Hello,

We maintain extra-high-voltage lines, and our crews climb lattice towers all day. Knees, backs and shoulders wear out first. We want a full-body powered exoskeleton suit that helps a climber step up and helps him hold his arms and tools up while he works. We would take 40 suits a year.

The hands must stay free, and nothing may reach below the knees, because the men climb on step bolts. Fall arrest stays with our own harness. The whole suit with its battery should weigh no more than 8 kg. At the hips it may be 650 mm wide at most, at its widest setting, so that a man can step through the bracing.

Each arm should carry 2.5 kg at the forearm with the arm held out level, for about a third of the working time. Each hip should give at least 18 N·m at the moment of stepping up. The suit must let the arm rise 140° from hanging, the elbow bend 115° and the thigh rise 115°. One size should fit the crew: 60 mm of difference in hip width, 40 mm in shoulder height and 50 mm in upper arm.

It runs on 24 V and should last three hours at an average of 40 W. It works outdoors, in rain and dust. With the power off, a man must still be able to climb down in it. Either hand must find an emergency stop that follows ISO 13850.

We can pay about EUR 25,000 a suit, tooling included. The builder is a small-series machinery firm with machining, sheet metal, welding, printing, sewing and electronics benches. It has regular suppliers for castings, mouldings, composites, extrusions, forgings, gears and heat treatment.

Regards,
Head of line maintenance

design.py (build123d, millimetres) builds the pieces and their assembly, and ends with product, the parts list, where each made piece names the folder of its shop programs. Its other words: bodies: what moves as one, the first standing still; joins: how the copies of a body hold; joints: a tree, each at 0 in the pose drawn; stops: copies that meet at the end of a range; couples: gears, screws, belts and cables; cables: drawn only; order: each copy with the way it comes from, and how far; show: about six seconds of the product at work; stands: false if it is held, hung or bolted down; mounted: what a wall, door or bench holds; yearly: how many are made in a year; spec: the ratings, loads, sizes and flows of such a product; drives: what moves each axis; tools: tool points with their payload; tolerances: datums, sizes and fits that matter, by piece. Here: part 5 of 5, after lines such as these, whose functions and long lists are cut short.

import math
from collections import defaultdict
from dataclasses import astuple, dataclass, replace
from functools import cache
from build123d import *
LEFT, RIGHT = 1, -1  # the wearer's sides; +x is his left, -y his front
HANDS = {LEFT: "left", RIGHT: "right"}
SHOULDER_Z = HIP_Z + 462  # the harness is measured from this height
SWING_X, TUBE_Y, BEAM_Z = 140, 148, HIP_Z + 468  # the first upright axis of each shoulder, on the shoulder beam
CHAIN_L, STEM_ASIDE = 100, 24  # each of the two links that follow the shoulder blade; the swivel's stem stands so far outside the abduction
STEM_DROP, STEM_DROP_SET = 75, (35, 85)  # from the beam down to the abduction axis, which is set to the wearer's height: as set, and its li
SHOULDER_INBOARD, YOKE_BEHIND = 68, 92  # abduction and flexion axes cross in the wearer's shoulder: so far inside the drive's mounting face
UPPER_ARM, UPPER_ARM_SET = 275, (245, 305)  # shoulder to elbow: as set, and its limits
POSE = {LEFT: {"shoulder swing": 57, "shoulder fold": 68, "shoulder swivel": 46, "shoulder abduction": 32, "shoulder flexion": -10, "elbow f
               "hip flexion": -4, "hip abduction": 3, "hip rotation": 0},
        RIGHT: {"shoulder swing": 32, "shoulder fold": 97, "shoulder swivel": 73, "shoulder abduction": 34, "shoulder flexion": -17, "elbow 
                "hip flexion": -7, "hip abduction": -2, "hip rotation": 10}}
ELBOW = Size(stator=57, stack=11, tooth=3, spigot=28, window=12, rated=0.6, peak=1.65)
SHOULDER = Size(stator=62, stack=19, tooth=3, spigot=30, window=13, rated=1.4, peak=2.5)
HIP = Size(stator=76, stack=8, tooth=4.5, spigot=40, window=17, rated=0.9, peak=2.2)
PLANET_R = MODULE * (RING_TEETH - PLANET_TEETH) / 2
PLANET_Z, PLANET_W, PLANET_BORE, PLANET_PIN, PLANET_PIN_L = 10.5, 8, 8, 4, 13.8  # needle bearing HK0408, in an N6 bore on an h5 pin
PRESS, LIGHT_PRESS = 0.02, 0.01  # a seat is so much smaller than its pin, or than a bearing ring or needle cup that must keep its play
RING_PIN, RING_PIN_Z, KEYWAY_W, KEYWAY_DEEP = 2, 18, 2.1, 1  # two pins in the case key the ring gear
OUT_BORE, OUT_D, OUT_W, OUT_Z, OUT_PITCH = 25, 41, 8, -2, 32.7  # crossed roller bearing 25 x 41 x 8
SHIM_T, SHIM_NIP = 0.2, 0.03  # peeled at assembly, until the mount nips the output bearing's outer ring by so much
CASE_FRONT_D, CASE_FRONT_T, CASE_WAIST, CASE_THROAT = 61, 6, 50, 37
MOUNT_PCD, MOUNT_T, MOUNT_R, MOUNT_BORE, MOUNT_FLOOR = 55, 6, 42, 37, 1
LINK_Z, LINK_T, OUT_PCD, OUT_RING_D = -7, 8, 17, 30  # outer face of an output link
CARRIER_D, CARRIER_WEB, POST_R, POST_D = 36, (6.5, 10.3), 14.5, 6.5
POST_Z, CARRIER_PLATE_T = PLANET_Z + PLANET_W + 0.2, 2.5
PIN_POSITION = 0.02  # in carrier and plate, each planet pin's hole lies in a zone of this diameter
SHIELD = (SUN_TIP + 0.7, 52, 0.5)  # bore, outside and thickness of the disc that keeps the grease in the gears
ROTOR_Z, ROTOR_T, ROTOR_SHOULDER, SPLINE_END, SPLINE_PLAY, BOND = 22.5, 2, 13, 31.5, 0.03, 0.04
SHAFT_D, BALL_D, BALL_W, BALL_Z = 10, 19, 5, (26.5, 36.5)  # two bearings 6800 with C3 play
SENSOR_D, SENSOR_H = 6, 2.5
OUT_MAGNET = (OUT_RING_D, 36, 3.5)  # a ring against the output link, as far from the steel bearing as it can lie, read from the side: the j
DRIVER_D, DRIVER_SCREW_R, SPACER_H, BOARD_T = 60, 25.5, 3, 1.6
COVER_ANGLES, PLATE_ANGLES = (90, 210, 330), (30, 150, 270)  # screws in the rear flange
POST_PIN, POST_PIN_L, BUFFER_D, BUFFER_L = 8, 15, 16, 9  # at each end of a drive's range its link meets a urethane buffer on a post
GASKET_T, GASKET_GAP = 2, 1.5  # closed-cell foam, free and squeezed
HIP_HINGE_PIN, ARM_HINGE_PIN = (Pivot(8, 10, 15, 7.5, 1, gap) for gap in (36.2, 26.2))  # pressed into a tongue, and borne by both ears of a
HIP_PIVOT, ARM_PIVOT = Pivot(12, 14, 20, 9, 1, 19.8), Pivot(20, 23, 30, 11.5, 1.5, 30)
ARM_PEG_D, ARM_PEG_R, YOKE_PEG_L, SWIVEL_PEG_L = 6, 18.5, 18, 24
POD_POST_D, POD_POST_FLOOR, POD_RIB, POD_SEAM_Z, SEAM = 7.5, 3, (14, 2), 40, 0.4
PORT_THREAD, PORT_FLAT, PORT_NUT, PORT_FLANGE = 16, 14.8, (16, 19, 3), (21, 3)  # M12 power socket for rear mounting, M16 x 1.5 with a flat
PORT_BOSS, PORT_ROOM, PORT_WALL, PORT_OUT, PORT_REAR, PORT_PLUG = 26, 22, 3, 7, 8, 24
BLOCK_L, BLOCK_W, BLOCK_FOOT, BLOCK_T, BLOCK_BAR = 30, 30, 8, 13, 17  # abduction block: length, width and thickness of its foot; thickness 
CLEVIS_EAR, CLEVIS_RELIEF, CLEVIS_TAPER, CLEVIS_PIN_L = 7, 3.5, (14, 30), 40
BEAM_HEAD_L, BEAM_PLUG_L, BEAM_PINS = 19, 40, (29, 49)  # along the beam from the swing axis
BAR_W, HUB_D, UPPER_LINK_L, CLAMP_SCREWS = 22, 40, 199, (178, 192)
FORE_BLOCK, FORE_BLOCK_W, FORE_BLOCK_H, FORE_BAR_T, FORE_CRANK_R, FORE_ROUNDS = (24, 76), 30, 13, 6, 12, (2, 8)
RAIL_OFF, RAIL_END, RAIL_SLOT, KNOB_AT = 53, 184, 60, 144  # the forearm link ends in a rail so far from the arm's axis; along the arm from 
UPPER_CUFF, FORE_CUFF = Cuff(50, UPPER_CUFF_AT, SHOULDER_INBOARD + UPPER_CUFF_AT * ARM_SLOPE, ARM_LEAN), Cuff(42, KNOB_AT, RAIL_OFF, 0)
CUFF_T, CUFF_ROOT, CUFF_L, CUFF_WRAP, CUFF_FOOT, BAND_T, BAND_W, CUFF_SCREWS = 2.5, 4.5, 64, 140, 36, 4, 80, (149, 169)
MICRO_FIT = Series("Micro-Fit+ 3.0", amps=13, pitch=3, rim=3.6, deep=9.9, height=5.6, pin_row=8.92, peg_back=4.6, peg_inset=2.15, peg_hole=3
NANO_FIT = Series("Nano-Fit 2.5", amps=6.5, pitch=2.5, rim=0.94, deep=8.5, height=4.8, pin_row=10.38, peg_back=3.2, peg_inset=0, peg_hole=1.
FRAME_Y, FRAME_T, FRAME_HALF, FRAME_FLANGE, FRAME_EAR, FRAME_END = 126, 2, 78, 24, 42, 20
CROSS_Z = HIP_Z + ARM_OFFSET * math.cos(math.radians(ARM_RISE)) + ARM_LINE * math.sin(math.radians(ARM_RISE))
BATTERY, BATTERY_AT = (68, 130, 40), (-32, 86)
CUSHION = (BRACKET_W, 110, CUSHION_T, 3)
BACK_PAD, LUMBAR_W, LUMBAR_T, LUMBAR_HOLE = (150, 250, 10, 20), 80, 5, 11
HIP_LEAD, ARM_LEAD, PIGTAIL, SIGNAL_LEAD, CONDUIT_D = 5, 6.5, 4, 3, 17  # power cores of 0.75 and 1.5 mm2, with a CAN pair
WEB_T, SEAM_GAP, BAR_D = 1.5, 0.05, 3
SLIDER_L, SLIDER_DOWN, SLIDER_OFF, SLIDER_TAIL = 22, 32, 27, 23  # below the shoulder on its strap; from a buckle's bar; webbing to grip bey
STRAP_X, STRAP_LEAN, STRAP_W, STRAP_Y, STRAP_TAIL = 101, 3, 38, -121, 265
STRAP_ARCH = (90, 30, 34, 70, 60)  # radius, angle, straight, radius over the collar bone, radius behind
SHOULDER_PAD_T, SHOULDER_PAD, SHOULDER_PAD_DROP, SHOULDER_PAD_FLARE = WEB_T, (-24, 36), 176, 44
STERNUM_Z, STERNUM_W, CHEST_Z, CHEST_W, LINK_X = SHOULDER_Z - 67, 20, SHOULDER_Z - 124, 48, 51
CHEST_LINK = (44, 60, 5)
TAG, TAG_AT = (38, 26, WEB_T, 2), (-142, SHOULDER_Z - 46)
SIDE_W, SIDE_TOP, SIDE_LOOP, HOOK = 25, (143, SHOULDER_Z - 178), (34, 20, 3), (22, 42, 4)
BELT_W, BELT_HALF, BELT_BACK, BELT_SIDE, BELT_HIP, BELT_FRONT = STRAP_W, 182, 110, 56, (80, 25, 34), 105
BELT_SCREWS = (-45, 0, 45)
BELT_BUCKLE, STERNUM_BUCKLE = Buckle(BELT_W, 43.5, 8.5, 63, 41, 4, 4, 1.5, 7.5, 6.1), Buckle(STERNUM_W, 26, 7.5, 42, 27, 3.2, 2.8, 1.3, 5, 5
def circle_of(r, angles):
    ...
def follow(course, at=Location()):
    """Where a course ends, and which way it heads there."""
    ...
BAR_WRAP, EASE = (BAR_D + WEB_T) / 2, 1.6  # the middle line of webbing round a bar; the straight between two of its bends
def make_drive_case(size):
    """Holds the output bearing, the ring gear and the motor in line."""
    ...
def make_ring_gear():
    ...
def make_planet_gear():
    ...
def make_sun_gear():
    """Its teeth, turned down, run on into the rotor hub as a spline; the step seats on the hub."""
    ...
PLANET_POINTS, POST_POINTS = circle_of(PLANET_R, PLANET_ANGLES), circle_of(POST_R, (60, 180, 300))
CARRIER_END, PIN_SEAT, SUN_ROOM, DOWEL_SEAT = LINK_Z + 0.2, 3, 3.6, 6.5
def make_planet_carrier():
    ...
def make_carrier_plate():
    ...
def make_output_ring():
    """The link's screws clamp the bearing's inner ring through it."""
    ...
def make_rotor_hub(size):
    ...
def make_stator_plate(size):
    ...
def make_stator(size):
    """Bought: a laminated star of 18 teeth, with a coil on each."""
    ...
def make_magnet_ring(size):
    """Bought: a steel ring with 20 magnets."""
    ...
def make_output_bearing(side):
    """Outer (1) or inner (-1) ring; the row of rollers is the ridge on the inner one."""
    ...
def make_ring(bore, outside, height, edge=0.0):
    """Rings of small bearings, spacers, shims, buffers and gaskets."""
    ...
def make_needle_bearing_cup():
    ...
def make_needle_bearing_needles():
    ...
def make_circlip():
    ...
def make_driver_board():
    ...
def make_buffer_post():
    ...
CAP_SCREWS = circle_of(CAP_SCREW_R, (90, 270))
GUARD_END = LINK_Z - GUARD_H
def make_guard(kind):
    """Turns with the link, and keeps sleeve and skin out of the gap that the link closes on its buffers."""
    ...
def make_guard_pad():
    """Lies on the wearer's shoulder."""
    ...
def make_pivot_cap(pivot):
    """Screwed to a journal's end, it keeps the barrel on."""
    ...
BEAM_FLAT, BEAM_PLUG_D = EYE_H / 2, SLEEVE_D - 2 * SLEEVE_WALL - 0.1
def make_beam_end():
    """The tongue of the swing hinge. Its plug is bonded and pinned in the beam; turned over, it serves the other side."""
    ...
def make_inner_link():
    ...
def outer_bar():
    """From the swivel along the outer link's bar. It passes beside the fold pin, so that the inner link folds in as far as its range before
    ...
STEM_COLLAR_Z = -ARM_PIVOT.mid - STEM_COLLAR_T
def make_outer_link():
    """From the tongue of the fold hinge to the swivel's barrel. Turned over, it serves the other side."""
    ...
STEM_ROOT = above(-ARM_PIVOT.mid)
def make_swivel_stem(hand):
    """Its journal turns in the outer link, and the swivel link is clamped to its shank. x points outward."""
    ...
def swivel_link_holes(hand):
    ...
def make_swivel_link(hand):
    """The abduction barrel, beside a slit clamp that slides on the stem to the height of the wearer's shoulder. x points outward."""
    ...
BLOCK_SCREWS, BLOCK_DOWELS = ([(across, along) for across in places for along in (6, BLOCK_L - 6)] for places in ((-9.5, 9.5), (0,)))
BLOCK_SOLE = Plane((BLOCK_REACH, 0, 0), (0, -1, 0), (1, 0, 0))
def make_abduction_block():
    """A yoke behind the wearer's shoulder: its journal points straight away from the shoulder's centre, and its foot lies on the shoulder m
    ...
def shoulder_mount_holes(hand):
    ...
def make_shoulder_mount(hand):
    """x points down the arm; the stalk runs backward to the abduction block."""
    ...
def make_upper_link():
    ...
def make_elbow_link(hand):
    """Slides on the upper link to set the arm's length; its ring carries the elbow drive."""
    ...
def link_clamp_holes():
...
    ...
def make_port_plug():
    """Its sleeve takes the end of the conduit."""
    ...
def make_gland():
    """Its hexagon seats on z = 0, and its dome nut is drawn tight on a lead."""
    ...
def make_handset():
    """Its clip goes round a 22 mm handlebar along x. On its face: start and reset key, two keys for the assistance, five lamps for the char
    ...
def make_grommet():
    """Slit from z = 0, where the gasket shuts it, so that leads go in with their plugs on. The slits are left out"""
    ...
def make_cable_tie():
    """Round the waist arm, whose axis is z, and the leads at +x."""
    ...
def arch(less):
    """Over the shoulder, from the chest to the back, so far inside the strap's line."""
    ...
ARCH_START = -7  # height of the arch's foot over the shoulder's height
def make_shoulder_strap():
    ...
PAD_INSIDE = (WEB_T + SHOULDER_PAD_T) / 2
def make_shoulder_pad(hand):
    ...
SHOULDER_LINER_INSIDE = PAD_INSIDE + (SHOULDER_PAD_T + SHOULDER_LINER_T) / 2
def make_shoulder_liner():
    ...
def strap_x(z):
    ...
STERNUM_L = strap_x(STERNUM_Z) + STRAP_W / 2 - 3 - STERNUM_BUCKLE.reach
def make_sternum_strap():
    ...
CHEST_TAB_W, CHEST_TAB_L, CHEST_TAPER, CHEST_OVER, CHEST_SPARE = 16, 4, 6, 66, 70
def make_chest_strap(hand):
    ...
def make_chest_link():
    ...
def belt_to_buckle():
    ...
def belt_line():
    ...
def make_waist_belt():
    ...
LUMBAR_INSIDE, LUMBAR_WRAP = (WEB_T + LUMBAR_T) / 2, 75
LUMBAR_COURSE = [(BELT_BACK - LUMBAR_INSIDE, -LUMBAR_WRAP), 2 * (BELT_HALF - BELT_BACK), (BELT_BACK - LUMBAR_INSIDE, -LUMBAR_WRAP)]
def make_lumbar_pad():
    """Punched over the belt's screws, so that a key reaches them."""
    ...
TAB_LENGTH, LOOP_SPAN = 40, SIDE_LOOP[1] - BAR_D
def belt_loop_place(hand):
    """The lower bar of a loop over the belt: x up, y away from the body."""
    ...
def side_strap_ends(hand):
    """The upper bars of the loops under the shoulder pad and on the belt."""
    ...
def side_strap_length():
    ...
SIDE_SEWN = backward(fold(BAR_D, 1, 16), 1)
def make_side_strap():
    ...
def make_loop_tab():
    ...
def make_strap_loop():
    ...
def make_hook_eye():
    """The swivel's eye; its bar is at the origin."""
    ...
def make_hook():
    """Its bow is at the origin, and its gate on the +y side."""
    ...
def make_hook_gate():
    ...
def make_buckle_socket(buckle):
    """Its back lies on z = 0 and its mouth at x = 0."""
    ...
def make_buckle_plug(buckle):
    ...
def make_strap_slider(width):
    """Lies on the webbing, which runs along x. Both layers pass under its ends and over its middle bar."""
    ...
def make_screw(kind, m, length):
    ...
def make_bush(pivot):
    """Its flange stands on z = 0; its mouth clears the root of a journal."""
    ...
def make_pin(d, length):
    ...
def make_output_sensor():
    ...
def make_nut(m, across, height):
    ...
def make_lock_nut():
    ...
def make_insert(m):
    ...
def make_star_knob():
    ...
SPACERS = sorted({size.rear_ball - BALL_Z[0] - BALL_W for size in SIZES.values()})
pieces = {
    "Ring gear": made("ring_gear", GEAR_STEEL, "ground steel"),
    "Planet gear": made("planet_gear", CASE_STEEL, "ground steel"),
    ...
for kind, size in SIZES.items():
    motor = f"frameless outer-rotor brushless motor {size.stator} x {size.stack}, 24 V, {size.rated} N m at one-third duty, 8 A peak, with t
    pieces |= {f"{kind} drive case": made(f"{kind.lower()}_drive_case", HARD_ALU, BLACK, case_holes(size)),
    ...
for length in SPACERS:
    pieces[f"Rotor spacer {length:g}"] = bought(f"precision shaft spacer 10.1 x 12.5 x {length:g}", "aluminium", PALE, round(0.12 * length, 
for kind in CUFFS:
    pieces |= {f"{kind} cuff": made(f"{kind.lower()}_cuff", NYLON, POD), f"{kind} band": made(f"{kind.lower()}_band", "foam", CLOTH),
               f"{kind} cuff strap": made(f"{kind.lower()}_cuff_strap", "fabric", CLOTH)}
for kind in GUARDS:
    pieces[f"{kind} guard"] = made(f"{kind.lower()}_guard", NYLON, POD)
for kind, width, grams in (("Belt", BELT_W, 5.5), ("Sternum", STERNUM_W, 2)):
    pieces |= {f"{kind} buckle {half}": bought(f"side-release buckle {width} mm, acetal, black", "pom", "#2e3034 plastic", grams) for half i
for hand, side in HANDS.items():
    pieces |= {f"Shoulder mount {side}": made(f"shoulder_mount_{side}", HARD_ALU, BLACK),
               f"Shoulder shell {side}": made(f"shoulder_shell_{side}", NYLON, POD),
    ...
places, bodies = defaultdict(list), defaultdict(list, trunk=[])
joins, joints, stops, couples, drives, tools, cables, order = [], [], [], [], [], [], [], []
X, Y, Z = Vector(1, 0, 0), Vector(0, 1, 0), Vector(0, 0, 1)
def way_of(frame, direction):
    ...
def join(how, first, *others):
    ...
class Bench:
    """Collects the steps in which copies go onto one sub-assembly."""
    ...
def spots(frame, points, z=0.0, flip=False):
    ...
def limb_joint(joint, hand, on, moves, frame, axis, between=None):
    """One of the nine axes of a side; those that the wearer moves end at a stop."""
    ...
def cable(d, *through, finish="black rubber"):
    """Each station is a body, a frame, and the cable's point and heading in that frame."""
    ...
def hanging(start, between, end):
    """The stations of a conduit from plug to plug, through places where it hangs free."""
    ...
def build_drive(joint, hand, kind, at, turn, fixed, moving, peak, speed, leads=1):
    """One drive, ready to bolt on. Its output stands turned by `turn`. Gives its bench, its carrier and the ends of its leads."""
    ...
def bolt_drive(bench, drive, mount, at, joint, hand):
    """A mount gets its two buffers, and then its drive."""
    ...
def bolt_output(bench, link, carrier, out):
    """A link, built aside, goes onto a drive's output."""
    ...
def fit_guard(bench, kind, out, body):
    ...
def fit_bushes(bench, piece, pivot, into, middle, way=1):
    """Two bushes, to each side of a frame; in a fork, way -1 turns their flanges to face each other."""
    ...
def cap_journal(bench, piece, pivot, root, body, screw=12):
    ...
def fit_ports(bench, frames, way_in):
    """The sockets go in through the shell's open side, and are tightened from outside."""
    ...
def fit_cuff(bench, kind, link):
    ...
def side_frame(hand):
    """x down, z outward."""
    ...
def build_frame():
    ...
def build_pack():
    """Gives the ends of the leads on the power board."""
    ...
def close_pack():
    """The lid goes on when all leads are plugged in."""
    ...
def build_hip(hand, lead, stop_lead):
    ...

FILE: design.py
def build_arm(hand, lead):
    side, pose = HANDS[hand], POSE[hand]
    inner_body, outer_body, swivel_body, shoulder, upper, fore = (f"{side} {part}" for part in ("inner link", "outer link", "swivel", "shoulder", "upper arm", "forearm"))
    beam = Pos(hand * SWING_X, TUBE_Y, BEAM_Z) * Rot(0, 90 - hand * 90, 0)  # x outward, y backward
    swing = beam * Rot(0, 0, pose["shoulder swing"])
    fold_at = swing * Pos(CHAIN_L, 0) * Rot(0, 0, pose["shoulder fold"] - 180)
    swivel = fold_at * Pos(CHAIN_L, 0) * Rot(0, 0, 90 - pose["shoulder swivel"]) * Rot(0, 90 - hand * 90, 0)  # z up again
    stem_at = swivel * Rot(0, 0, 90 - hand * 90)
    link_at = stem_at * Pos(0, 0, -STEM_DROP)
    raised = swivel * Pos(-hand * STEM_ASIDE, 0, -STEM_DROP) * Rot(0, -hand * pose["shoulder abduction"], 0)
    block_at = raised * Location(Plane((0, -ARM_PIVOT.mid, 0), (hand, 0, 0), (0, 1, 0)))
    at = raised * Pos(hand * SHOULDER_INBOARD, -ARM_PIVOT.mid - YOKE_BEHIND) * side_frame(hand)
    out = at * Rot(0, 0, -hand * pose["shoulder flexion"])
    elbow = out * Pos(UPPER_ARM, 0, LINK_Z + MOUNT_T)
    elbow_drive_at, bent = elbow * Rot(0, 0, 180), elbow * Rot(0, 0, -hand * pose["elbow flexion"])
    forearm = bent * FOREARM
    rail = forearm * RAIL

    hand_end = Bench(fore, fore)
    hand_end.put("Forearm neck", bent)
    hand_end.put("Forearm link", forearm, Z, 20)
    hand_end.screws("Sunk", 4, 12, spots(forearm, TONGUE_POINTS, FORE_FOOT + FORE_BLOCK_H))
    for flank in forearm_link_holes()[1:]:
        hand_end.screws("Button", 3, 10, [forearm * place for place in flank.places])
    wrist = Bench(f"{side} forearm cuff", fore)
    wrist.inserts(5, [rail * Pos(KNOB_AT, 0)], grip := wrist.put("Forearm cuff", rail))
    fit_cuff(wrist, "Forearm", rail)

    drive, carrier, (elbow_end, _) = build_drive("elbow flexion", hand, "Elbow", elbow_drive_at, 180 - hand * pose["elbow flexion"], upper, fore, 12, 3)
    lower = Bench(f"{side} elbow", upper)
    bolt_drive(lower, drive, f"Elbow link {side}", elbow, "elbow flexion", hand)
    bolt_output(lower, hand_end, carrier, bent)
    lower.put("Elbow cap", bent, -Z, 15, fore)
    lower.screws("Button", 3, 8, spots(bent, CAP_SCREWS, ELBOW_CAP_Z - 3, True), fore)
    lower.take(wrist, rail, -Z, 15)
    lower.put("Star knob", rail * Pos(KNOB_AT, 0, FORE_BAR_T), Z, 25, fore)

    bar = Bench(f"{side} upper link", upper)
    bar.put("Upper link", out)
    bar.put("Upper cuff", out, -Z, 15)
    bar.put_all("Washer", seats := spots(out, [(x, 0) for x in CUFF_SCREWS], UPPER_CUFF_SEAT, True), Z, 35)
    bar.screws("Button", 4, 10, [seat * Pos(0, 0, 0.8) for seat in seats], travel=45)
    fit_cuff(bar, "Upper", out)

    drive, carrier, (rear_end, front_end) = build_drive("shoulder flexion", hand, "Shoulder", at, -hand * pose["shoulder flexion"], shoulder, upper, 18, 3, 2)
    arm = Bench(f"{side} arm", shoulder)
    bolt_drive(arm, drive, f"Shoulder mount {side}", at, "shoulder flexion", hand)
    yoke = Bench(f"{side} yoke", shoulder)
    block = yoke.put("Abduction block", block_at)
    raise_peg, = yoke.pins(ARM_PEG_D, YOKE_PEG_L, [block_at * Pos(-ARM_PEG_R, 0, -BLOCK_T)], block)
    yoke.pins(4, 12, spots(block_at * Location(BLOCK_SOLE), BLOCK_DOWELS, 0.2 - DOWEL_SEAT), block)
    arm.take(yoke, at, -Z, 20)
    arm.screws("Sunk", 4, 12, [at * place for place in shoulder_mount_holes(hand)[0].places])
    bolt_output(arm, bar, carrier, out)
    join("glue", fit_guard(arm, "Shoulder", out, upper), arm.put("Guard pad", out * Pos(0, 0, GUARD_END - BAND_T), -Z, 10, upper))  # hook and loop
    for bench, piece, size, frame, faces in ((lower, f"Elbow shell {side}", ELBOW, elbow_drive_at, [elbow_port_face(hand)]), (arm, f"Shoulder shell {side}", SHOULDER, at, SHOULDER_PORT_FACES)):
        shell = Bench(f"{bench.name} shell", bench.body)
        join("glue", shell.put(piece, frame), shell.put("Pod gasket", frame * Pos(0, 0, GASKET_GAP - GASKET_T), -Z, 12))
        fit_ports(shell, [frame * Location(face) for face in faces], way_of(frame, -80 * Z))
        bench.take(shell, frame, Z, 80)
        bench.screws("Cap", 2.5, 10, spots(frame, circle_of(size.bolt_r, COVER_ANGLES), size.end + POD_POST_FLOOR))
    arm.take(lower, out, Z, 30)
    clamp_at = out * Pos(sum(CLAMP_SCREWS) / 2, 0, LINK_Z + MOUNT_T)
    arm.put("Link clamp", clamp_at, Z, 20, upper)
    arm.screws("Cap", 5, 20, [clamp_at * place for place in link_clamp_holes()[0].places], upper)

    join("glue", "Shoulder beam-1", beam_end := trunk.put("Beam end", beam, X, 50))
    join("press", beam_end, *trunk.put_all("Beam pin", [beam * Pos(-x, 0) * Rot(90, 0, 0) * Pos(0, 0, -BEAM_FLAT) for x in BEAM_PINS], -Z, 30))

    first, second, third = Bench(inner_body, inner_body), Bench(outer_body, outer_body), Bench(swivel_body, swivel_body)
    inner, outer, link = first.put("Inner link", swing), second.put("Outer link", fold_at), third.put(f"Swivel link {side}", link_at)
    for middle in (swing, fold_at):
        fit_bushes(first, "Bush", ARM_HINGE_PIN, inner, middle, -1)
    fit_bushes(second, "Arm bush", ARM_PIVOT, outer, swivel)
    swivel_peg, = second.pins(ARM_PEG_D, SWIVEL_PEG_L, [swivel * Rot(0, 0, 90 + hand * (outer_bar() - 180 + pose["shoulder swivel"])) * Pos(ARM_PEG_R, 0, STEM_COLLAR_Z)], outer, -Z)
    fit_bushes(third, "Arm bush", ARM_PIVOT, link, block_at * Pos(0, 0, ARM_PIVOT.mid))
    join("clamp", link, stem := third.put(f"Swivel stem {side}", stem_at, Z, 40))
    third.screws("Cap", 5, 20, [link_at * swivel_link_holes(hand)[2].places[0]])
    first.take(second, swing, X, 30)
    first.pins(ARM_HINGE_PIN.d, CLEVIS_PIN_L, [fold_at * Pos(0, 0, -CLEVIS_PIN_L / 2)], outer, Z, outer_body)
    trunk.take(first, swing, X, 30)
    trunk.pins(ARM_HINGE_PIN.d, CLEVIS_PIN_L, [beam * Pos(0, 0, -CLEVIS_PIN_L / 2)], beam_end)
    for bench, root, body, screw in ((third, stem_at * STEM_ROOT.location, swivel_body, 12), (arm, block_at, shoulder, 40)):
        trunk.take(bench, root, -Z, 40)
        cap_journal(trunk, "Arm cap", ARM_PIVOT, root, body, screw)

    limb_joint("shoulder swing", hand, "trunk", inner_body, swing, Z, [inner, beam_end])
    limb_joint("shoulder fold", hand, inner_body, outer_body, fold_at, Z, [outer, inner])
    limb_joint("shoulder swivel", hand, outer_body, swivel_body, swivel, -hand * Z, [stem, swivel_peg])
    limb_joint("shoulder abduction", hand, swivel_body, shoulder, raised, -hand * Y, [raise_peg, link])
    tools.append({"on": grip, "at": tuple((rail * FORE_CUFF.at).position), "payload_kg": 2.5})  # the drives' share of a tool's weight, an estimate

    rear, front = (at * Location(face) for face in SHOULDER_PORT_FACES[::hand])
    pack, entry = PACK * Location(PACK_PORT_FACES[hand]), elbow_drive_at * Location(elbow_port_face(hand))
    for body, port in (("trunk", pack), (shoulder, rear), (shoulder, front), (upper, entry)):
        trunk.put("Port plug", port, Z, 15, body)
    feed = hanging(("trunk", pack), [(shoulder, at * Pos(x, hand * y, z)) for x, y, z in FEED_LOOP[hand]], (shoulder, rear))
    loop = hanging((shoulder, front), [(upper, at * Pos(x, hand * y, z)) for x, y, z in ARM_LOOP[hand]], (upper, entry))
    for way in (feed, loop):
        cable(CONDUIT_D, *way, finish="#24272c rubber")
        cable(ARM_LEAD, *way)
    coiled = lambda body, frame, side, stations: [(body, frame, (x, side * y, z), (a, side * b, c)) for (x, y, z), (a, b, c) in stations]
    for body, plug, spare, port in (("trunk", lead, [], pack), (shoulder, rear_end, coiled(shoulder, at, hand, SHOULDER_SPARE), rear),
                                    (shoulder, front_end, coiled(shoulder, at, -hand, SHOULDER_SPARE), front), (upper, elbow_end, coiled(upper, elbow_drive_at, hand, ELBOW_SPARE), entry)):
        cable(PIGTAIL, (body, plug, (0, 0, 0), (1, 0, 0)), *spare, (body, port, (0, 0, -PORT_REAR), (0, 0, 1)))


def build_harness():
    belt = trunk.place("Waist belt", BELT * belt_line()[0])
    buckle_at = BELT * Pos(0, follow(belt_to_buckle()).position.Y - (BELT_BUCKLE.eye + WEB_T) / 2, 0) * Rot(90, 0, 0)
    band = Bench("belt")
    halves = [band.place(f"Belt buckle {half}", buckle_at * BELT_BUCKLE.centred) for half in ("socket", "plug")]
    band.step(halves, buckle_at)
    band.put_all("Strap slider", [buckle_at * Pos(hand * (BELT_BUCKLE.reach + SLIDER_OFF), 0, -(BELT_BUCKLE.eye + WEB_T) / 2) for hand in HANDS], Z, 15)
    band.steps.append({"put": [belt], "in_place": "threaded"})
    join("linked", belt, *halves)
    trunk.take(band, BELT, -Z, 80)
    seats = [BELT * Pos(x, -WEB_T / 2, 0) * Rot(90, 0, 0) for x in BELT_SCREWS]
    trunk.put_all("Washer", seats, Z, 10)
    trunk.screws("Button", 4, 10, [seat * Pos(0, 0, 0.8) for seat in seats])
    trunk.put_all("Lock nut", [seat * Rot(180, 0, 0) * Pos(0, 0, WEB_T + FRAME_T) for seat in seats], Z, 12)
    lumbar_at = BELT * Pos(BELT_BACK - BELT_HALF, -LUMBAR_INSIDE, 0) * follow(LUMBAR_COURSE[:1]).inverse()
    trunk.step([lumbar := trunk.place("Lumbar pad", lumbar_at)], BELT, -Y, 30)
    join("sew", belt, lumbar)
    join("glue", "Back frame-1", trunk.put("Back pad", Pos(0, FRAME_Y, (CROSS_Z + BEAM_Z) / 2) * Rot(90, 0, 0), Z, 20))  # hook and loop, so that it peels off the pack's screws

    facing = lambda x, y, z: Pos(x, y, z) * Rot(90, 0, 0)  # z toward the viewer
    sternum = [trunk.place(f"Sternum buckle {half}", facing(0, STRAP_Y - WEB_T - (STERNUM_BUCKLE.eye + WEB_T) / 2, STERNUM_Z) * STERNUM_BUCKLE.centred) for half in ("socket", "plug")]
    link = trunk.place("Chest link", facing(LINK_X, STRAP_Y - 2 * WEB_T + (CHEST_LINK[2] + WEB_T) / 2 - CHEST_LINK[2], CHEST_Z))
    trunk.step([*sternum, link], Location(), -Y, 20)
    ties = []
    for hand, side in HANDS.items():
        line = Pos(hand * STRAP_X, 0, SHOULDER_Z) * Rot(0, hand * STRAP_LEAN, 0) * Location(Plane((0, STRAP_Y, 0), (0, 0, 1), (1, 0, 0)))  # x up the chest, y forward
        trunk.put_all("Strap slider", [at * Rot(-90, 0, 0) for at in (line * Pos(-SLIDER_DOWN, 0), follow([ARCH_START, arch(0)[0], STRAP_ARCH[2] / 2], line))], Z, 15)
        strap = trunk.thread("Shoulder strap", line * Pos(-STRAP_TAIL, 0))
        join("tie", strap, "Shoulder beam-1")  # here and below, a tie is webbing folded round a bar, and held by a seam, a slider or hook and loop
        pad = trunk.put(f"Shoulder pad {side}", line * Pos(ARCH_START - 20, -PAD_INSIDE), -X, 30)
        join("sew", pad, strap, trunk.put("Shoulder liner", line * Pos(ARCH_START - 20, -SHOULDER_LINER_INSIDE, hand * sum(SHOULDER_PAD) / 2), -X, 30))
        if hand == RIGHT:
            join("sew", pad, trunk.put("Tag", facing(TAG_AT[0], STRAP_Y + WEB_T / 2, TAG_AT[1]), Z, 10))

        top, bottom = side_strap_ends(hand)
        down, anchor = (bottom - top).normalized(), belt_loop_place(hand)
        across = down.cross(Y).normalized()
        hangs = Location(Plane(top, down, across))
        bar, length = hangs * Pos(LOOP_SPAN, 0), side_strap_length()
        hook_at = Location(Plane(bottom + down * ((BAR_D + HOOK[2]) / 2 + SEAM_GAP), down, down.cross(anchor.y_axis.direction).normalized()))
        eye, hook = trunk.place("Hook eye", bar * Pos(length, 0) * Rot(90, 0, 0)), trunk.place("Hook", hook_at)
        upper, lower = (trunk.place("Strap loop", at * Pos(LOOP_SPAN / 2, 0) * Rot(90, 0, 0)) for at in (hangs, anchor))
        trunk.step([upper, eye, hook], hangs, Y, 20)
        trunk.steps += [{"put": [lower], "path": [way_of(hook_at, -6 * X), way_of(hook_at, 25 * Y)]}, {"put": [trunk.place("Hook gate", hook_at)], "in_place": "opened"}]
        for on, loop, at in ((pad, upper, Location(Plane(top, Y.cross(across), across))), (belt, lower, anchor)):
            join("sew", on, tab := trunk.thread("Loop tab", at * Pos(-TAB_LENGTH, -(BAR_D + WEB_T) / 2)))
            join("linked", loop, tab)
        run = bar * Rot(180, 0, 0) * Pos(0, -BAR_WRAP)  # y away from the body
        trunk.put("Side slider", run * Pos(length - SLIDER_OFF, 0) * Rot(-90, 0, 0), Z, 15)
        join("tie", trunk.thread("Side strap", run * follow(SIDE_SEWN).inverse()), upper, eye)
        join("linked", hook, lower)
        ties.append((hand, side, strap))
    for hand, side, strap in ties:
        inward = lambda x, z: Location(Plane((x, STRAP_Y - WEB_T, z), (-hand, 0, 0), (0, 0, hand)))
        trunk.put("Sternum slider", inward(hand * (STERNUM_BUCKLE.reach + SLIDER_OFF), STERNUM_Z) * Rot(-90, 0, 0), Z, 15)
        upper = trunk.thread("Sternum strap", inward(hand * (STERNUM_BUCKLE.reach + STERNUM_L), STERNUM_Z))
        lower = trunk.thread(f"Chest strap {side}", inward(hand * (strap_x(CHEST_Z) + CHEST_OVER), CHEST_Z))
        join("sew", strap, upper, lower)
        join("tie", upper, sternum[hand == LEFT])
        join("tie", lower, link)


# The conduits as they hang: points about the shoulder drive, with x down the arm, y backward and z outward.
# Each feed is 590 long and each arm loop 410, which leaves slack overhead and at the longest setting of the arm.
FEED_LOOP = {LEFT: [(10, 150, -80), (-20, 240, 25), (20, 155, 95), (25, 50, 140)], RIGHT: [(5, 165, 0), (-80, 100, 95), (-75, 65, 120), (-20, 20, 140)]}
ARM_LOOP = {LEFT: [(27, -32, 144), (88, -100, 150), (132, -128, 144), (178, -132, 112), (228, -90, 90)], RIGHT: [(-12, -36, 166), (18, -60, 192), (84, -64, 165), (140, -40, 138), (200, -15, 123)]}
# A socket's leads lie in a loop over the driver board, long enough to reach their plug with the shell lifted off: points and headings.
SHOULDER_SPARE = [((17, 5, 61), (1, 0, 0)), ((29, 15, 62), (-0.2, 1, 0)), ((14, 28, 63.5), (-1, 0.1, 0)), ((2, 20, 63), (0.3, -1, 0))]
ELBOW_SPARE = [((14, 9, 53), (1, -0.5, 0.1)), ((20, -12, 55), (-0.5, -1, 0.1)), ((-4, -19, 58), (-1, 0.5, 0)), ((-6, 2, 58), (0.6, 1, -0.1))]

trunk = Bench()
build_frame()
leads = build_pack()
for hand, side in HANDS.items():
    build_hip(hand, leads[f"{side} hip"], leads["stop"])
    build_arm(hand, leads[f"{side} arm"])
close_pack()
build_harness()

if __name__ == "__main__":
    assembly = Compound(children=[
        *[at * make_back_frame() for at in places["Back frame"]],  # Back frame
        *[at * make_tab_gusset() for at in places["Tab gusset"]],  # Tab gusset
        *[at * make_shoulder_beam() for at in places["Shoulder beam"]],  # Shoulder beam
        *[at * make_cross_tube() for at in places["Cross tube"]],  # Cross tube
        *[at * make_pack_housing() for at in places["Pack housing"]],  # Pack housing
        *[at * make_grommet() for at in places["Grommet"]],  # Grommet
        *[at * make_port_socket() for at in places["Port socket"]],  # Port socket
        *[at * make_port_plug() for at in places["Port plug"]],  # Port plug
        *[at * make_nut(*PORT_NUT) for at in places["Port nut"]],  # Port nut
        *[at * make_computer() for at in places["Computer"]],  # Computer
        *[at * make_serial_adapter() for at in places["Serial adapter"]],  # Serial adapter
        *[at * make_power_board() for at in places["Power board"]],  # Power board
        *[at * make_socket(MICRO_FIT, 6) for at in places["Socket 6"]],  # Socket 6
        *[at * make_plug(MICRO_FIT, 6) for at in places["Plug 6"]],  # Plug 6
        *[at * make_socket(MICRO_FIT, 2) for at in places["Socket 2"]],  # Socket 2
        *[at * make_plug(MICRO_FIT, 2) for at in places["Plug 2"]],  # Plug 2
        *[at * make_socket(MICRO_FIT, 3) for at in places["Socket 3"]],  # Socket 3
        *[at * make_plug(MICRO_FIT, 3) for at in places["Plug 3"]],  # Plug 3
        *[at * make_socket(MICRO_FIT, 4) for at in places["Socket 4"]],  # Socket 4
        *[at * make_plug(MICRO_FIT, 4) for at in places["Plug 4"]],  # Plug 4
        *[at * make_socket(MICRO_FIT, 5) for at in places["Socket 5"]],  # Socket 5
        *[at * make_plug(MICRO_FIT, 5) for at in places["Plug 5"]],  # Plug 5
        *[at * make_socket(NANO_FIT, 2) for at in places["Small socket 2"]],  # Small socket 2
        *[at * make_plug(NANO_FIT, 2) for at in places["Small plug 2"]],  # Small plug 2
        *[at * make_socket(NANO_FIT, 4) for at in places["Small socket 4"]],  # Small socket 4
        *[at * make_plug(NANO_FIT, 4) for at in places["Small plug 4"]],  # Small plug 4
        *[at * make_socket(NANO_FIT, 5) for at in places["Small socket 5"]],  # Small socket 5
        *[at * make_plug(NANO_FIT, 5) for at in places["Small plug 5"]],  # Small plug 5
        *[at * make_stop_button_body() for at in places["Stop button body"]],  # Stop button body
        *[at * make_stop_button_head() for at in places["Stop button head"]],  # Stop button head
        *[at * make_stop_button_nut() for at in places["Stop button nut"]],  # Stop button nut
        *[at * make_stop_button_contacts() for at in places["Stop button contacts"]],  # Stop button contacts
        *[at * make_rocker_switch() for at in places["Main switch"]],  # Main switch
        *[at * make_charge_socket() for at in places["Charge socket"]],  # Charge socket
        *[at * make_nut(8, 13, 4) for at in places["Charge socket nut"]],  # Charge socket nut
        *[at * make_slab(*BATTERY, 6) for at in places["Battery"]],  # Battery
        *[at * make_battery_bracket() for at in places["Battery bracket"]],  # Battery bracket
        *[at * make_slab(*CUSHION) for at in places["Battery cushion"]],  # Battery cushion
        *[at * make_pack_lid() for at in places["Pack lid"]],  # Pack lid
        *[at * make_lid_gasket() for at in places["Lid gasket"]],  # Lid gasket
        *[at * make_brake_resistor() for at in places["Brake resistor"]],  # Brake resistor
        *[at * make_nut(3, 5.5, 2.4) for at in places["Resistor nut"]],  # Resistor nut
        *[at * make_switch_boot() for at in places["Switch boot"]],  # Switch boot
        *[at * make_charge_cap() for at in places["Charge cap"]],  # Charge cap
        *[at * make_cable_tie() for at in places["Cable tie"]],  # Cable tie
        *[at * make_strut_socket() for at in places["Strut socket"]],  # Strut socket
        *[at * make_bush(HIP_HINGE_PIN) for at in places["Bush"]],  # Bush
        *[at * make_bush(HIP_PIVOT) for at in places["Hip bush"]],  # Hip bush
        *[at * make_bush(ARM_PIVOT) for at in places["Arm bush"]],  # Arm bush
        *[at * make_thigh_strut(LEFT) for at in places["Thigh strut left"]],  # Thigh strut left
        *[at * make_thigh_pad(LEFT) for at in places["Thigh pad left"]],  # Thigh pad left
        *[at * make_d_ring() for at in places["D-ring"]],  # D-ring
        *[at * make_thigh_strap() for at in places["Thigh strap"]],  # Thigh strap
        *[at * make_thigh_liner() for at in places["Thigh liner"]],  # Thigh liner
        *[at * make_hip_knuckle() for at in places["Hip knuckle"]],  # Hip knuckle
        *[at * make_hip_hub() for at in places["Hip hub"]],  # Hip hub
        *[at * make_buffer_post() for at in places["Buffer post"]],  # Buffer post
        *[at * make_ring(POST_PIN + PRESS + BOND, BUFFER_D, BUFFER_L) for at in places["Stop buffer"]],  # Stop buffer
        *[at * make_planet_carrier() for at in places["Planet carrier"]],  # Planet carrier
        *[at * make_pin(PLANET_PIN, PLANET_PIN_L) for at in places["Planet pin"]],  # Planet pin
        *[at * make_planet_gear() for at in places["Planet gear"]],  # Planet gear
        *[at * make_needle_bearing_cup() for at in places["Needle bearing cup"]],  # Needle bearing cup
        *[at * make_needle_bearing_needles() for at in places["Needle bearing needles"]],  # Needle bearing needles
        *[at * make_carrier_plate() for at in places["Carrier plate"]],  # Carrier plate
        *[at * make_rotor_hub(HIP) for at in places["Hip rotor hub"]],  # Hip rotor hub
        *[at * make_magnet_ring(HIP) for at in places["Hip magnet ring"]],  # Hip magnet ring
        *[at * make_sun_gear() for at in places["Sun gear"]],  # Sun gear
        *[at * make_pin(SENSOR_D, SENSOR_H) for at in places["Encoder magnet"]],  # Encoder magnet
        *[at * make_stator_plate(HIP) for at in places["Hip stator plate"]],  # Hip stator plate
        *[at * make_ring(12.95, BALL_D, BALL_W, 0.3) for at in places["Rotor bearing outer ring"]],  # Rotor bearing outer ring
        *[at * make_ring(SHAFT_D, 12.9, BALL_W) for at in places["Rotor bearing inner ring"]],  # Rotor bearing inner ring
        *[at * make_stator(HIP) for at in places["Hip stator"]],  # Hip stator
        *[at * make_circlip() for at in places["Circlip"]],  # Circlip
        *[at * make_drive_case(HIP) for at in places["Hip drive case"]],  # Hip drive case
        *[at * make_ring_gear() for at in places["Ring gear"]],  # Ring gear
        *[at * make_pin(RING_PIN, 4) for at in places["Spring pin"]],  # Spring pin
        *[at * make_output_bearing(1) for at in places["Output bearing outer ring"]],  # Output bearing outer ring
        *[at * make_output_bearing(-1) for at in places["Output bearing inner ring"]],  # Output bearing inner ring
        *[at * make_ring(2.7, 5, SPACER_H) for at in places["Board spacer"]],  # Board spacer
        *[at * make_driver_board() for at in places["Driver board"]],  # Driver board
        *[at * make_hip_mount(LEFT) for at in places["Hip mount left"]],  # Hip mount left
        *[at * make_output_ring() for at in places["Output ring"]],  # Output ring
        *[at * make_ring(OUT_MAGNET[0] + BOND, *OUT_MAGNET[1:]) for at in places["Output magnet"]],  # Output magnet
        *[at * make_output_sensor() for at in places["Output sensor"]],  # Output sensor
        *[at * make_ring(CASE_THROAT + 0.5, OUT_D - 0.2, SHIM_T) for at in places["Bearing shim"]],  # Bearing shim
        *[at * make_ring(*SHIELD) for at in places["Grease shield"]],  # Grease shield
        *[at * make_ring(SHAFT_D + 0.1, 12.5, SPACERS[0]) for at in places["Rotor spacer 5"]],  # Rotor spacer 5
        *[at * make_ring(SHAFT_D + 0.1, 12.5, SPACERS[1]) for at in places["Rotor spacer 13"]],  # Rotor spacer 13
        *[at * make_pivot_cap(HIP_PIVOT) for at in places["Pivot cap"]],  # Pivot cap
        *[at * make_pivot_cap(ARM_PIVOT) for at in places["Arm cap"]],  # Arm cap
        *[at * make_guard("Hip") for at in places["Hip guard"]],  # Hip guard
        *[at * make_guard("Shoulder") for at in places["Shoulder guard"]],  # Shoulder guard
        *[at * make_guard_pad() for at in places["Guard pad"]],  # Guard pad
        *[at * make_tube_collar() for at in places["Tube collar"]],  # Tube collar
        *[at * make_handset() for at in places["Handset"]],  # Handset
        *[at * make_gland() for at in places["Cable gland"]],  # Cable gland
        *[at * make_stop_lid() for at in places["Stop lid"]],  # Stop lid
        *[at * make_ring(*STOP_GASKET) for at in places["Stop gasket"]],  # Stop gasket
        *[at * make_waist_arm() for at in places["Waist arm"]],  # Waist arm
        *[at * make_tube_block() for at in places["Tube block"]],  # Tube block
        *[at * make_hip_cover(LEFT) for at in places["Hip cover left"]],  # Hip cover left
        *[at * make_hip_cap() for at in places["Hip cap"]],  # Hip cap
        *[at * make_ring(*CAP_GASKET) for at in places["Cap gasket"]],  # Cap gasket
        *[at * make_ring(*POD_GASKET) for at in places["Pod gasket"]],  # Pod gasket
        *[at * make_forearm_neck() for at in places["Forearm neck"]],  # Forearm neck
        *[at * make_forearm_link() for at in places["Forearm link"]],  # Forearm link
        *[at * make_forearm_cuff() for at in places["Forearm cuff"]],  # Forearm cuff
        *[at * make_cuff_band(FORE_CUFF) for at in places["Forearm band"]],  # Forearm band

        *[at * make_cuff_strap(FORE_CUFF) for at in places["Forearm cuff strap"]],  # Forearm cuff strap
        *[at * make_rotor_hub(ELBOW) for at in places["Elbow rotor hub"]],  # Elbow rotor hub
        *[at * make_magnet_ring(ELBOW) for at in places["Elbow magnet ring"]],  # Elbow magnet ring
        *[at * make_stator_plate(ELBOW) for at in places["Elbow stator plate"]],  # Elbow stator plate
        *[at * make_stator(ELBOW) for at in places["Elbow stator"]],  # Elbow stator
        *[at * make_drive_case(ELBOW) for at in places["Elbow drive case"]],  # Elbow drive case
        *[at * make_elbow_link(LEFT) for at in places["Elbow link left"]],  # Elbow link left
        *[at * make_elbow_cap() for at in places["Elbow cap"]],  # Elbow cap
        *[at * make_star_knob() for at in places["Star knob"]],  # Star knob
        *[at * make_upper_link() for at in places["Upper link"]],  # Upper link
        *[at * make_upper_cuff() for at in places["Upper cuff"]],  # Upper cuff
        *[at * make_cuff_band(UPPER_CUFF) for at in places["Upper band"]],  # Upper band
        *[at * make_cuff_strap(UPPER_CUFF) for at in places["Upper cuff strap"]],  # Upper cuff strap
        *[at * make_rotor_hub(SHOULDER) for at in places["Shoulder rotor hub"]],  # Shoulder rotor hub
        *[at * make_magnet_ring(SHOULDER) for at in places["Shoulder magnet ring"]],  # Shoulder magnet ring
        *[at * make_stator_plate(SHOULDER) for at in places["Shoulder stator plate"]],  # Shoulder stator plate
        *[at * make_stator(SHOULDER) for at in places["Shoulder stator"]],  # Shoulder stator
        *[at * make_drive_case(SHOULDER) for at in places["Shoulder drive case"]],  # Shoulder drive case
        *[at * make_shoulder_mount(LEFT) for at in places["Shoulder mount left"]],  # Shoulder mount left
        *[at * make_abduction_block() for at in places["Abduction block"]],  # Abduction block
        *[at * make_elbow_shell(LEFT) for at in places["Elbow shell left"]],  # Elbow shell left
        *[at * make_shoulder_shell(LEFT) for at in places["Shoulder shell left"]],  # Shoulder shell left
        *[at * make_shoulder_shell(RIGHT) for at in places["Shoulder shell right"]],  # Shoulder shell right
        *[at * make_link_clamp() for at in places["Link clamp"]],  # Link clamp
        *[at * make_swivel_stem(LEFT) for at in places["Swivel stem left"]],  # Swivel stem left
        *[at * make_swivel_stem(RIGHT) for at in places["Swivel stem right"]],  # Swivel stem right
        *[at * make_swivel_link(LEFT) for at in places["Swivel link left"]],  # Swivel link left
        *[at * make_swivel_link(RIGHT) for at in places["Swivel link right"]],  # Swivel link right
        *[at * make_beam_end() for at in places["Beam end"]],  # Beam end
        *[at * make_pin(4, 2 * BEAM_FLAT) for at in places["Beam pin"]],  # Beam pin
        *[at * make_inner_link() for at in places["Inner link"]],  # Inner link
        *[at * make_outer_link() for at in places["Outer link"]],  # Outer link
        *[at * make_thigh_strut(RIGHT) for at in places["Thigh strut right"]],  # Thigh strut right
        *[at * make_thigh_pad(RIGHT) for at in places["Thigh pad right"]],  # Thigh pad right
        *[at * make_hip_mount(RIGHT) for at in places["Hip mount right"]],  # Hip mount right
        *[at * make_hip_cover(RIGHT) for at in places["Hip cover right"]],  # Hip cover right
        *[at * make_elbow_link(RIGHT) for at in places["Elbow link right"]],  # Elbow link right
        *[at * make_shoulder_mount(RIGHT) for at in places["Shoulder mount right"]],  # Shoulder mount right
        *[at * make_elbow_shell(RIGHT) for at in places["Elbow shell right"]],  # Elbow shell right
        *[at * make_waist_belt() for at in places["Waist belt"]],  # Waist belt
        *[at * make_buckle_socket(BELT_BUCKLE) for at in places["Belt buckle socket"]],  # Belt buckle socket
        *[at * make_buckle_plug(BELT_BUCKLE) for at in places["Belt buckle plug"]],  # Belt buckle plug
        *[at * make_strap_slider(STRAP_W) for at in places["Strap slider"]],  # Strap slider
        *[at * make_strap_slider(SIDE_W) for at in places["Side slider"]],  # Side slider
        *[at * make_strap_slider(STERNUM_W) for at in places["Sternum slider"]],  # Sternum slider
        *[at * make_lumbar_pad() for at in places["Lumbar pad"]],  # Lumbar pad
        *[at * make_slab(*BACK_PAD) for at in places["Back pad"]],  # Back pad
        *[at * make_buckle_socket(STERNUM_BUCKLE) for at in places["Sternum buckle socket"]],  # Sternum buckle socket
        *[at * make_buckle_plug(STERNUM_BUCKLE) for at in places["Sternum buckle plug"]],  # Sternum buckle plug
        *[at * make_chest_link() for at in places["Chest link"]],  # Chest link
        *[at * make_shoulder_strap() for at in places["Shoulder strap"]],  # Shoulder strap
        *[at * make_shoulder_pad(LEFT) for at in places["Shoulder pad left"]],  # Shoulder pad left
        *[at * make_hook_eye() for at in places["Hook eye"]],  # Hook eye
        *[at * make_hook() for at in places["Hook"]],  # Hook
        *[at * make_strap_loop() for at in places["Strap loop"]],  # Strap loop
        *[at * make_hook_gate() for at in places["Hook gate"]],  # Hook gate
        *[at * make_loop_tab() for at in places["Loop tab"]],  # Loop tab
        *[at * make_side_strap() for at in places["Side strap"]],  # Side strap
        *[at * make_shoulder_pad(RIGHT) for at in places["Shoulder pad right"]],  # Shoulder pad right
        *[at * make_shoulder_liner() for at in places["Shoulder liner"]],  # Shoulder liner
        *[at * make_slab(*TAG) for at in places["Tag"]],  # Tag
        *[at * make_sternum_strap() for at in places["Sternum strap"]],  # Sternum strap
        *[at * make_chest_strap(LEFT) for at in places["Chest strap left"]],  # Chest strap left
        *[at * make_chest_strap(RIGHT) for at in places["Chest strap right"]],  # Chest strap right
        *[at * make_screw("Button", 3, 10) for at in places["Button screw M3x10"]],  # Button screw M3x10
        *[at * make_screw("Button", 3, 6) for at in places["Button screw M3x6"]],  # Button screw M3x6
        *[at * make_screw("Button", 3, 8) for at in places["Button screw M3x8"]],  # Button screw M3x8
        *[at * make_screw("Button", 4, 10) for at in places["Button screw M4x10"]],  # Button screw M4x10
        *[at * make_screw("Button", 4, 35) for at in places["Button screw M4x35"]],  # Button screw M4x35
        *[at * make_screw("Button", 4, 8) for at in places["Button screw M4x8"]],  # Button screw M4x8
        *[at * make_screw("Button", 5, 35) for at in places["Button screw M5x35"]],  # Button screw M5x35
        *[at * make_screw("Cap", 2.5, 10) for at in places["Cap screw M2.5x10"]],  # Cap screw M2.5x10
        *[at * make_screw("Cap", 2.5, 6) for at in places["Cap screw M2.5x6"]],  # Cap screw M2.5x6
        *[at * make_screw("Cap", 2.5, 8) for at in places["Cap screw M2.5x8"]],  # Cap screw M2.5x8
        *[at * make_screw("Cap", 4, 12) for at in places["Cap screw M4x12"]],  # Cap screw M4x12
        *[at * make_screw("Cap", 5, 20) for at in places["Cap screw M5x20"]],  # Cap screw M5x20
        *[at * make_screw("Cap", 6, 20) for at in places["Cap screw M6x20"]],  # Cap screw M6x20
        *[at * make_insert(2.5) for at in places["Insert M2.5"]],  # Insert M2.5
        *[at * make_insert(3) for at in places["Insert M3"]],  # Insert M3
        *[at * make_insert(4) for at in places["Insert M4"]],  # Insert M4
        *[at * make_insert(5) for at in places["Insert M5"]],  # Insert M5
        *[at * make_lock_nut() for at in places["Lock nut"]],  # Lock nut
        *[at * make_pin(3, 10) for at in places["Pin 3x10"]],  # Pin 3x10
        *[at * make_pin(4, 12) for at in places["Pin 4x12"]],  # Pin 4x12
        *[at * make_pin(5, 12) for at in places["Pin 5x12"]],  # Pin 5x12
        *[at * make_pin(5, 50) for at in places["Pin 5x50"]],  # Pin 5x50
        *[at * make_pin(6, 18) for at in places["Pin 6x18"]],  # Pin 6x18
        *[at * make_pin(6, 24) for at in places["Pin 6x24"]],  # Pin 6x24
        *[at * make_pin(8, 40) for at in places["Pin 8x40"]],  # Pin 8x40
        *[at * make_pin(8, 50) for at in places["Pin 8x50"]],  # Pin 8x50
        *[at * make_screw("Sunk", 3, 10) for at in places["Sunk screw M3x10"]],  # Sunk screw M3x10
        *[at * make_screw("Sunk", 3, 12) for at in places["Sunk screw M3x12"]],  # Sunk screw M3x12
        *[at * make_screw("Sunk", 3, 8) for at in places["Sunk screw M3x8"]],  # Sunk screw M3x8
        *[at * make_screw("Sunk", 4, 12) for at in places["Sunk screw M4x12"]],  # Sunk screw M4x12
        *[at * make_screw("Sunk", 5, 12) for at in places["Sunk screw M5x12"]],  # Sunk screw M5x12
        *[at * make_screw("Sunk", 5, 40) for at in places["Sunk screw M5x40"]],  # Sunk screw M5x40
        *[at * make_ring(4.3, 9, 0.8) for at in places["Washer"]],  # Washer
    ])

WEARER_SHOULDER = (208, 48)  # seen from above
REACH, PULL = (-25, 15, 130, 20, 75), (-25, 22, 55, 75, 0)  # degrees: heading of the arm (inward), abduction, shoulder, elbow, hip
LIFT, SPREAD = (-25, 10, 145, 30, 0), (-22, 75, 10, 20, 0)
CLIMB = [{LEFT: REACH, RIGHT: PULL}, {LEFT: PULL, RIGHT: REACH}, {LEFT: LIFT, RIGHT: LIFT}, {LEFT: SPREAD, RIGHT: SPREAD}]


def floating(heading, abduction):
    """The angles that the shoulder's links take while the arm turns about the wearer's shoulder."""
    swivel = Vector(*WEARER_SHOULDER) - (Pos(SWING_X, TUBE_Y) * Rot(0, 0, -heading) * Pos(-STEM_ASIDE, -YOKE_BEHIND - ARM_PIVOT.mid)).position
    opened = 2 * math.degrees(math.asin(swivel.length / 2 / CHAIN_L))
    swing = math.degrees(math.atan2(swivel.Y, swivel.X)) + 90 - opened / 2
    return {"shoulder swing": swing, "shoulder fold": opened, "shoulder swivel": heading + swing + opened - 90, "shoulder abduction": abduction}


def stance(step):
    """Hand over hand up a ladder, a lift overhead, and a reach to the sides."""
    angles = {f"{side} {joint}": round(angle - POSE[hand][joint]) for hand, side in HANDS.items()
              for joint, angle in (*floating(*step[hand][:2]).items(), *zip(("shoulder flexion", "elbow flexion", "hip flexion"), step[hand][2:]))}
    return {"move": angles, "seconds": 1.4}


def pin_pattern(datums, z):
    """The tolerances of a piece that holds the three planet pins."""
    return {"general": "ISO 2768-mK", "datums": datums, "features": [{"at": (x, y, z), "size": "H7", "position": PIN_POSITION} for x, y in PLANET_POINTS]}


product = {
    "name": "Powered climbing exoskeleton",
    "yearly": 40,
    "pieces": pieces,
    "bodies": bodies,
    # Every screw without a lock nut gets medium thread locker. The bolt through each end of the cross tube only picks the width, and is snugged; the collars and the tube blocks clamp.
    "joins": joins,
    # The clamped settings (shoulder height 50 of travel, upper arm 245 to 305, forearm cuff 33 of travel, waist 18 each way a side) and the buckles, hooks and chest link stand as set and shut
    "joints": joints,
    "stops": stops,
    "couples": couples,
    "drives": drives,
    "tools": tools,
    # Battery rail: 24 V, 5 Ah, through its protection board and the 15 A fuse of the power board; charged at 2 A from the jack, through a 3 A fuse and a diode.
    # Logic rail: 24 V, 0.5 A, through a 2 A fuse and the main switch; the converter gives 5 V, 2 A to the computer and 3.3 V to the bus bridge.
    # Motor bus: 24 V, held to 15 A in all by the computer, through a 16 A relay in series with a pair of transistors. The relay closes without current; the pair then ramps the bus up in 15 ms.
    # Stop buttons: one behind each hip pod, in series, with two channels. One opens the relay's coil and the other the transistors' gates. The bridge reads both and the voltage between them,
    # so it finds a welded contact, and it restarts only when both buttons are released and the handset's start key is then held. Their forked four-core lead is plugged into the stop socket,
    # and enters each button's dry cup through a gland.
    # Handset: on the right waist arm, 5 V, 60 mA and CAN from the handset socket, so it stays alive after a stop. Its keys start, reset and set the assistance; its lamps show the charge, and it buzzes at 20 % and on a fault.
    # Braking: the battery takes what the drives give back; above 31 V a chopper switches the 4.7 ohm resistor on the lid across the bus, and off again at 30 V.
    # Each driver gives its motor 8 A peak and draws 6 A at most from the bus. Each hip: a 7 A fuse and a lead of two 0.75 mm2 cores and a CAN pair along the waist arm.
    # Each arm, 10 A at most: a 10 A fuse and a lead of two 1.5 mm2 cores and a CAN pair in the conduit to the shoulder, and from the shoulder's second socket another to the elbow.
    # In each drive three phase leads, the thermistor's pair and the output sensor's three cores are soldered to the driver, which cuts the current of a hot winding; the rotor's encoder chip is on its underside.
    # Main switch and charge jack: the panel socket. Computer: the 5 V socket, and the serial adapter to the bus bridge. All boards are varnished. There are no brakes and no fans.
    "cables": cables,
    "order": order,
    # Each piece has its three pin holes spotted, drilled and reamed in one set-up on the mill.
    "tolerances": {"Planet carrier": pin_pattern([(POST_D / 3 - POST_R, 0, POST_Z), (OUT_BORE / 2, 0, OUT_Z + OUT_W / 2)], CARRIER_WEB[1] - PIN_SEAT / 2),
                   "Carrier plate": pin_pattern([(0, PLANET_R, 0), *((x, y, CARRIER_PLATE_T / 2) for x, y in PLANET_POINTS[:2])], CARRIER_PLATE_T / 2)},
    "show": [*map(stance, CLIMB), {"move": {joint: 0 for joint in stance(CLIMB[0])["move"]}, "seconds": 1}],
    "stands": False,
    "mounted": ["Back pad-1"],  # it is worn: belt, straps and this pad carry it on the wearer
    "spec": {"grams": 8000, "volts": 24, "watts": 40, "run_hours": 3},
}
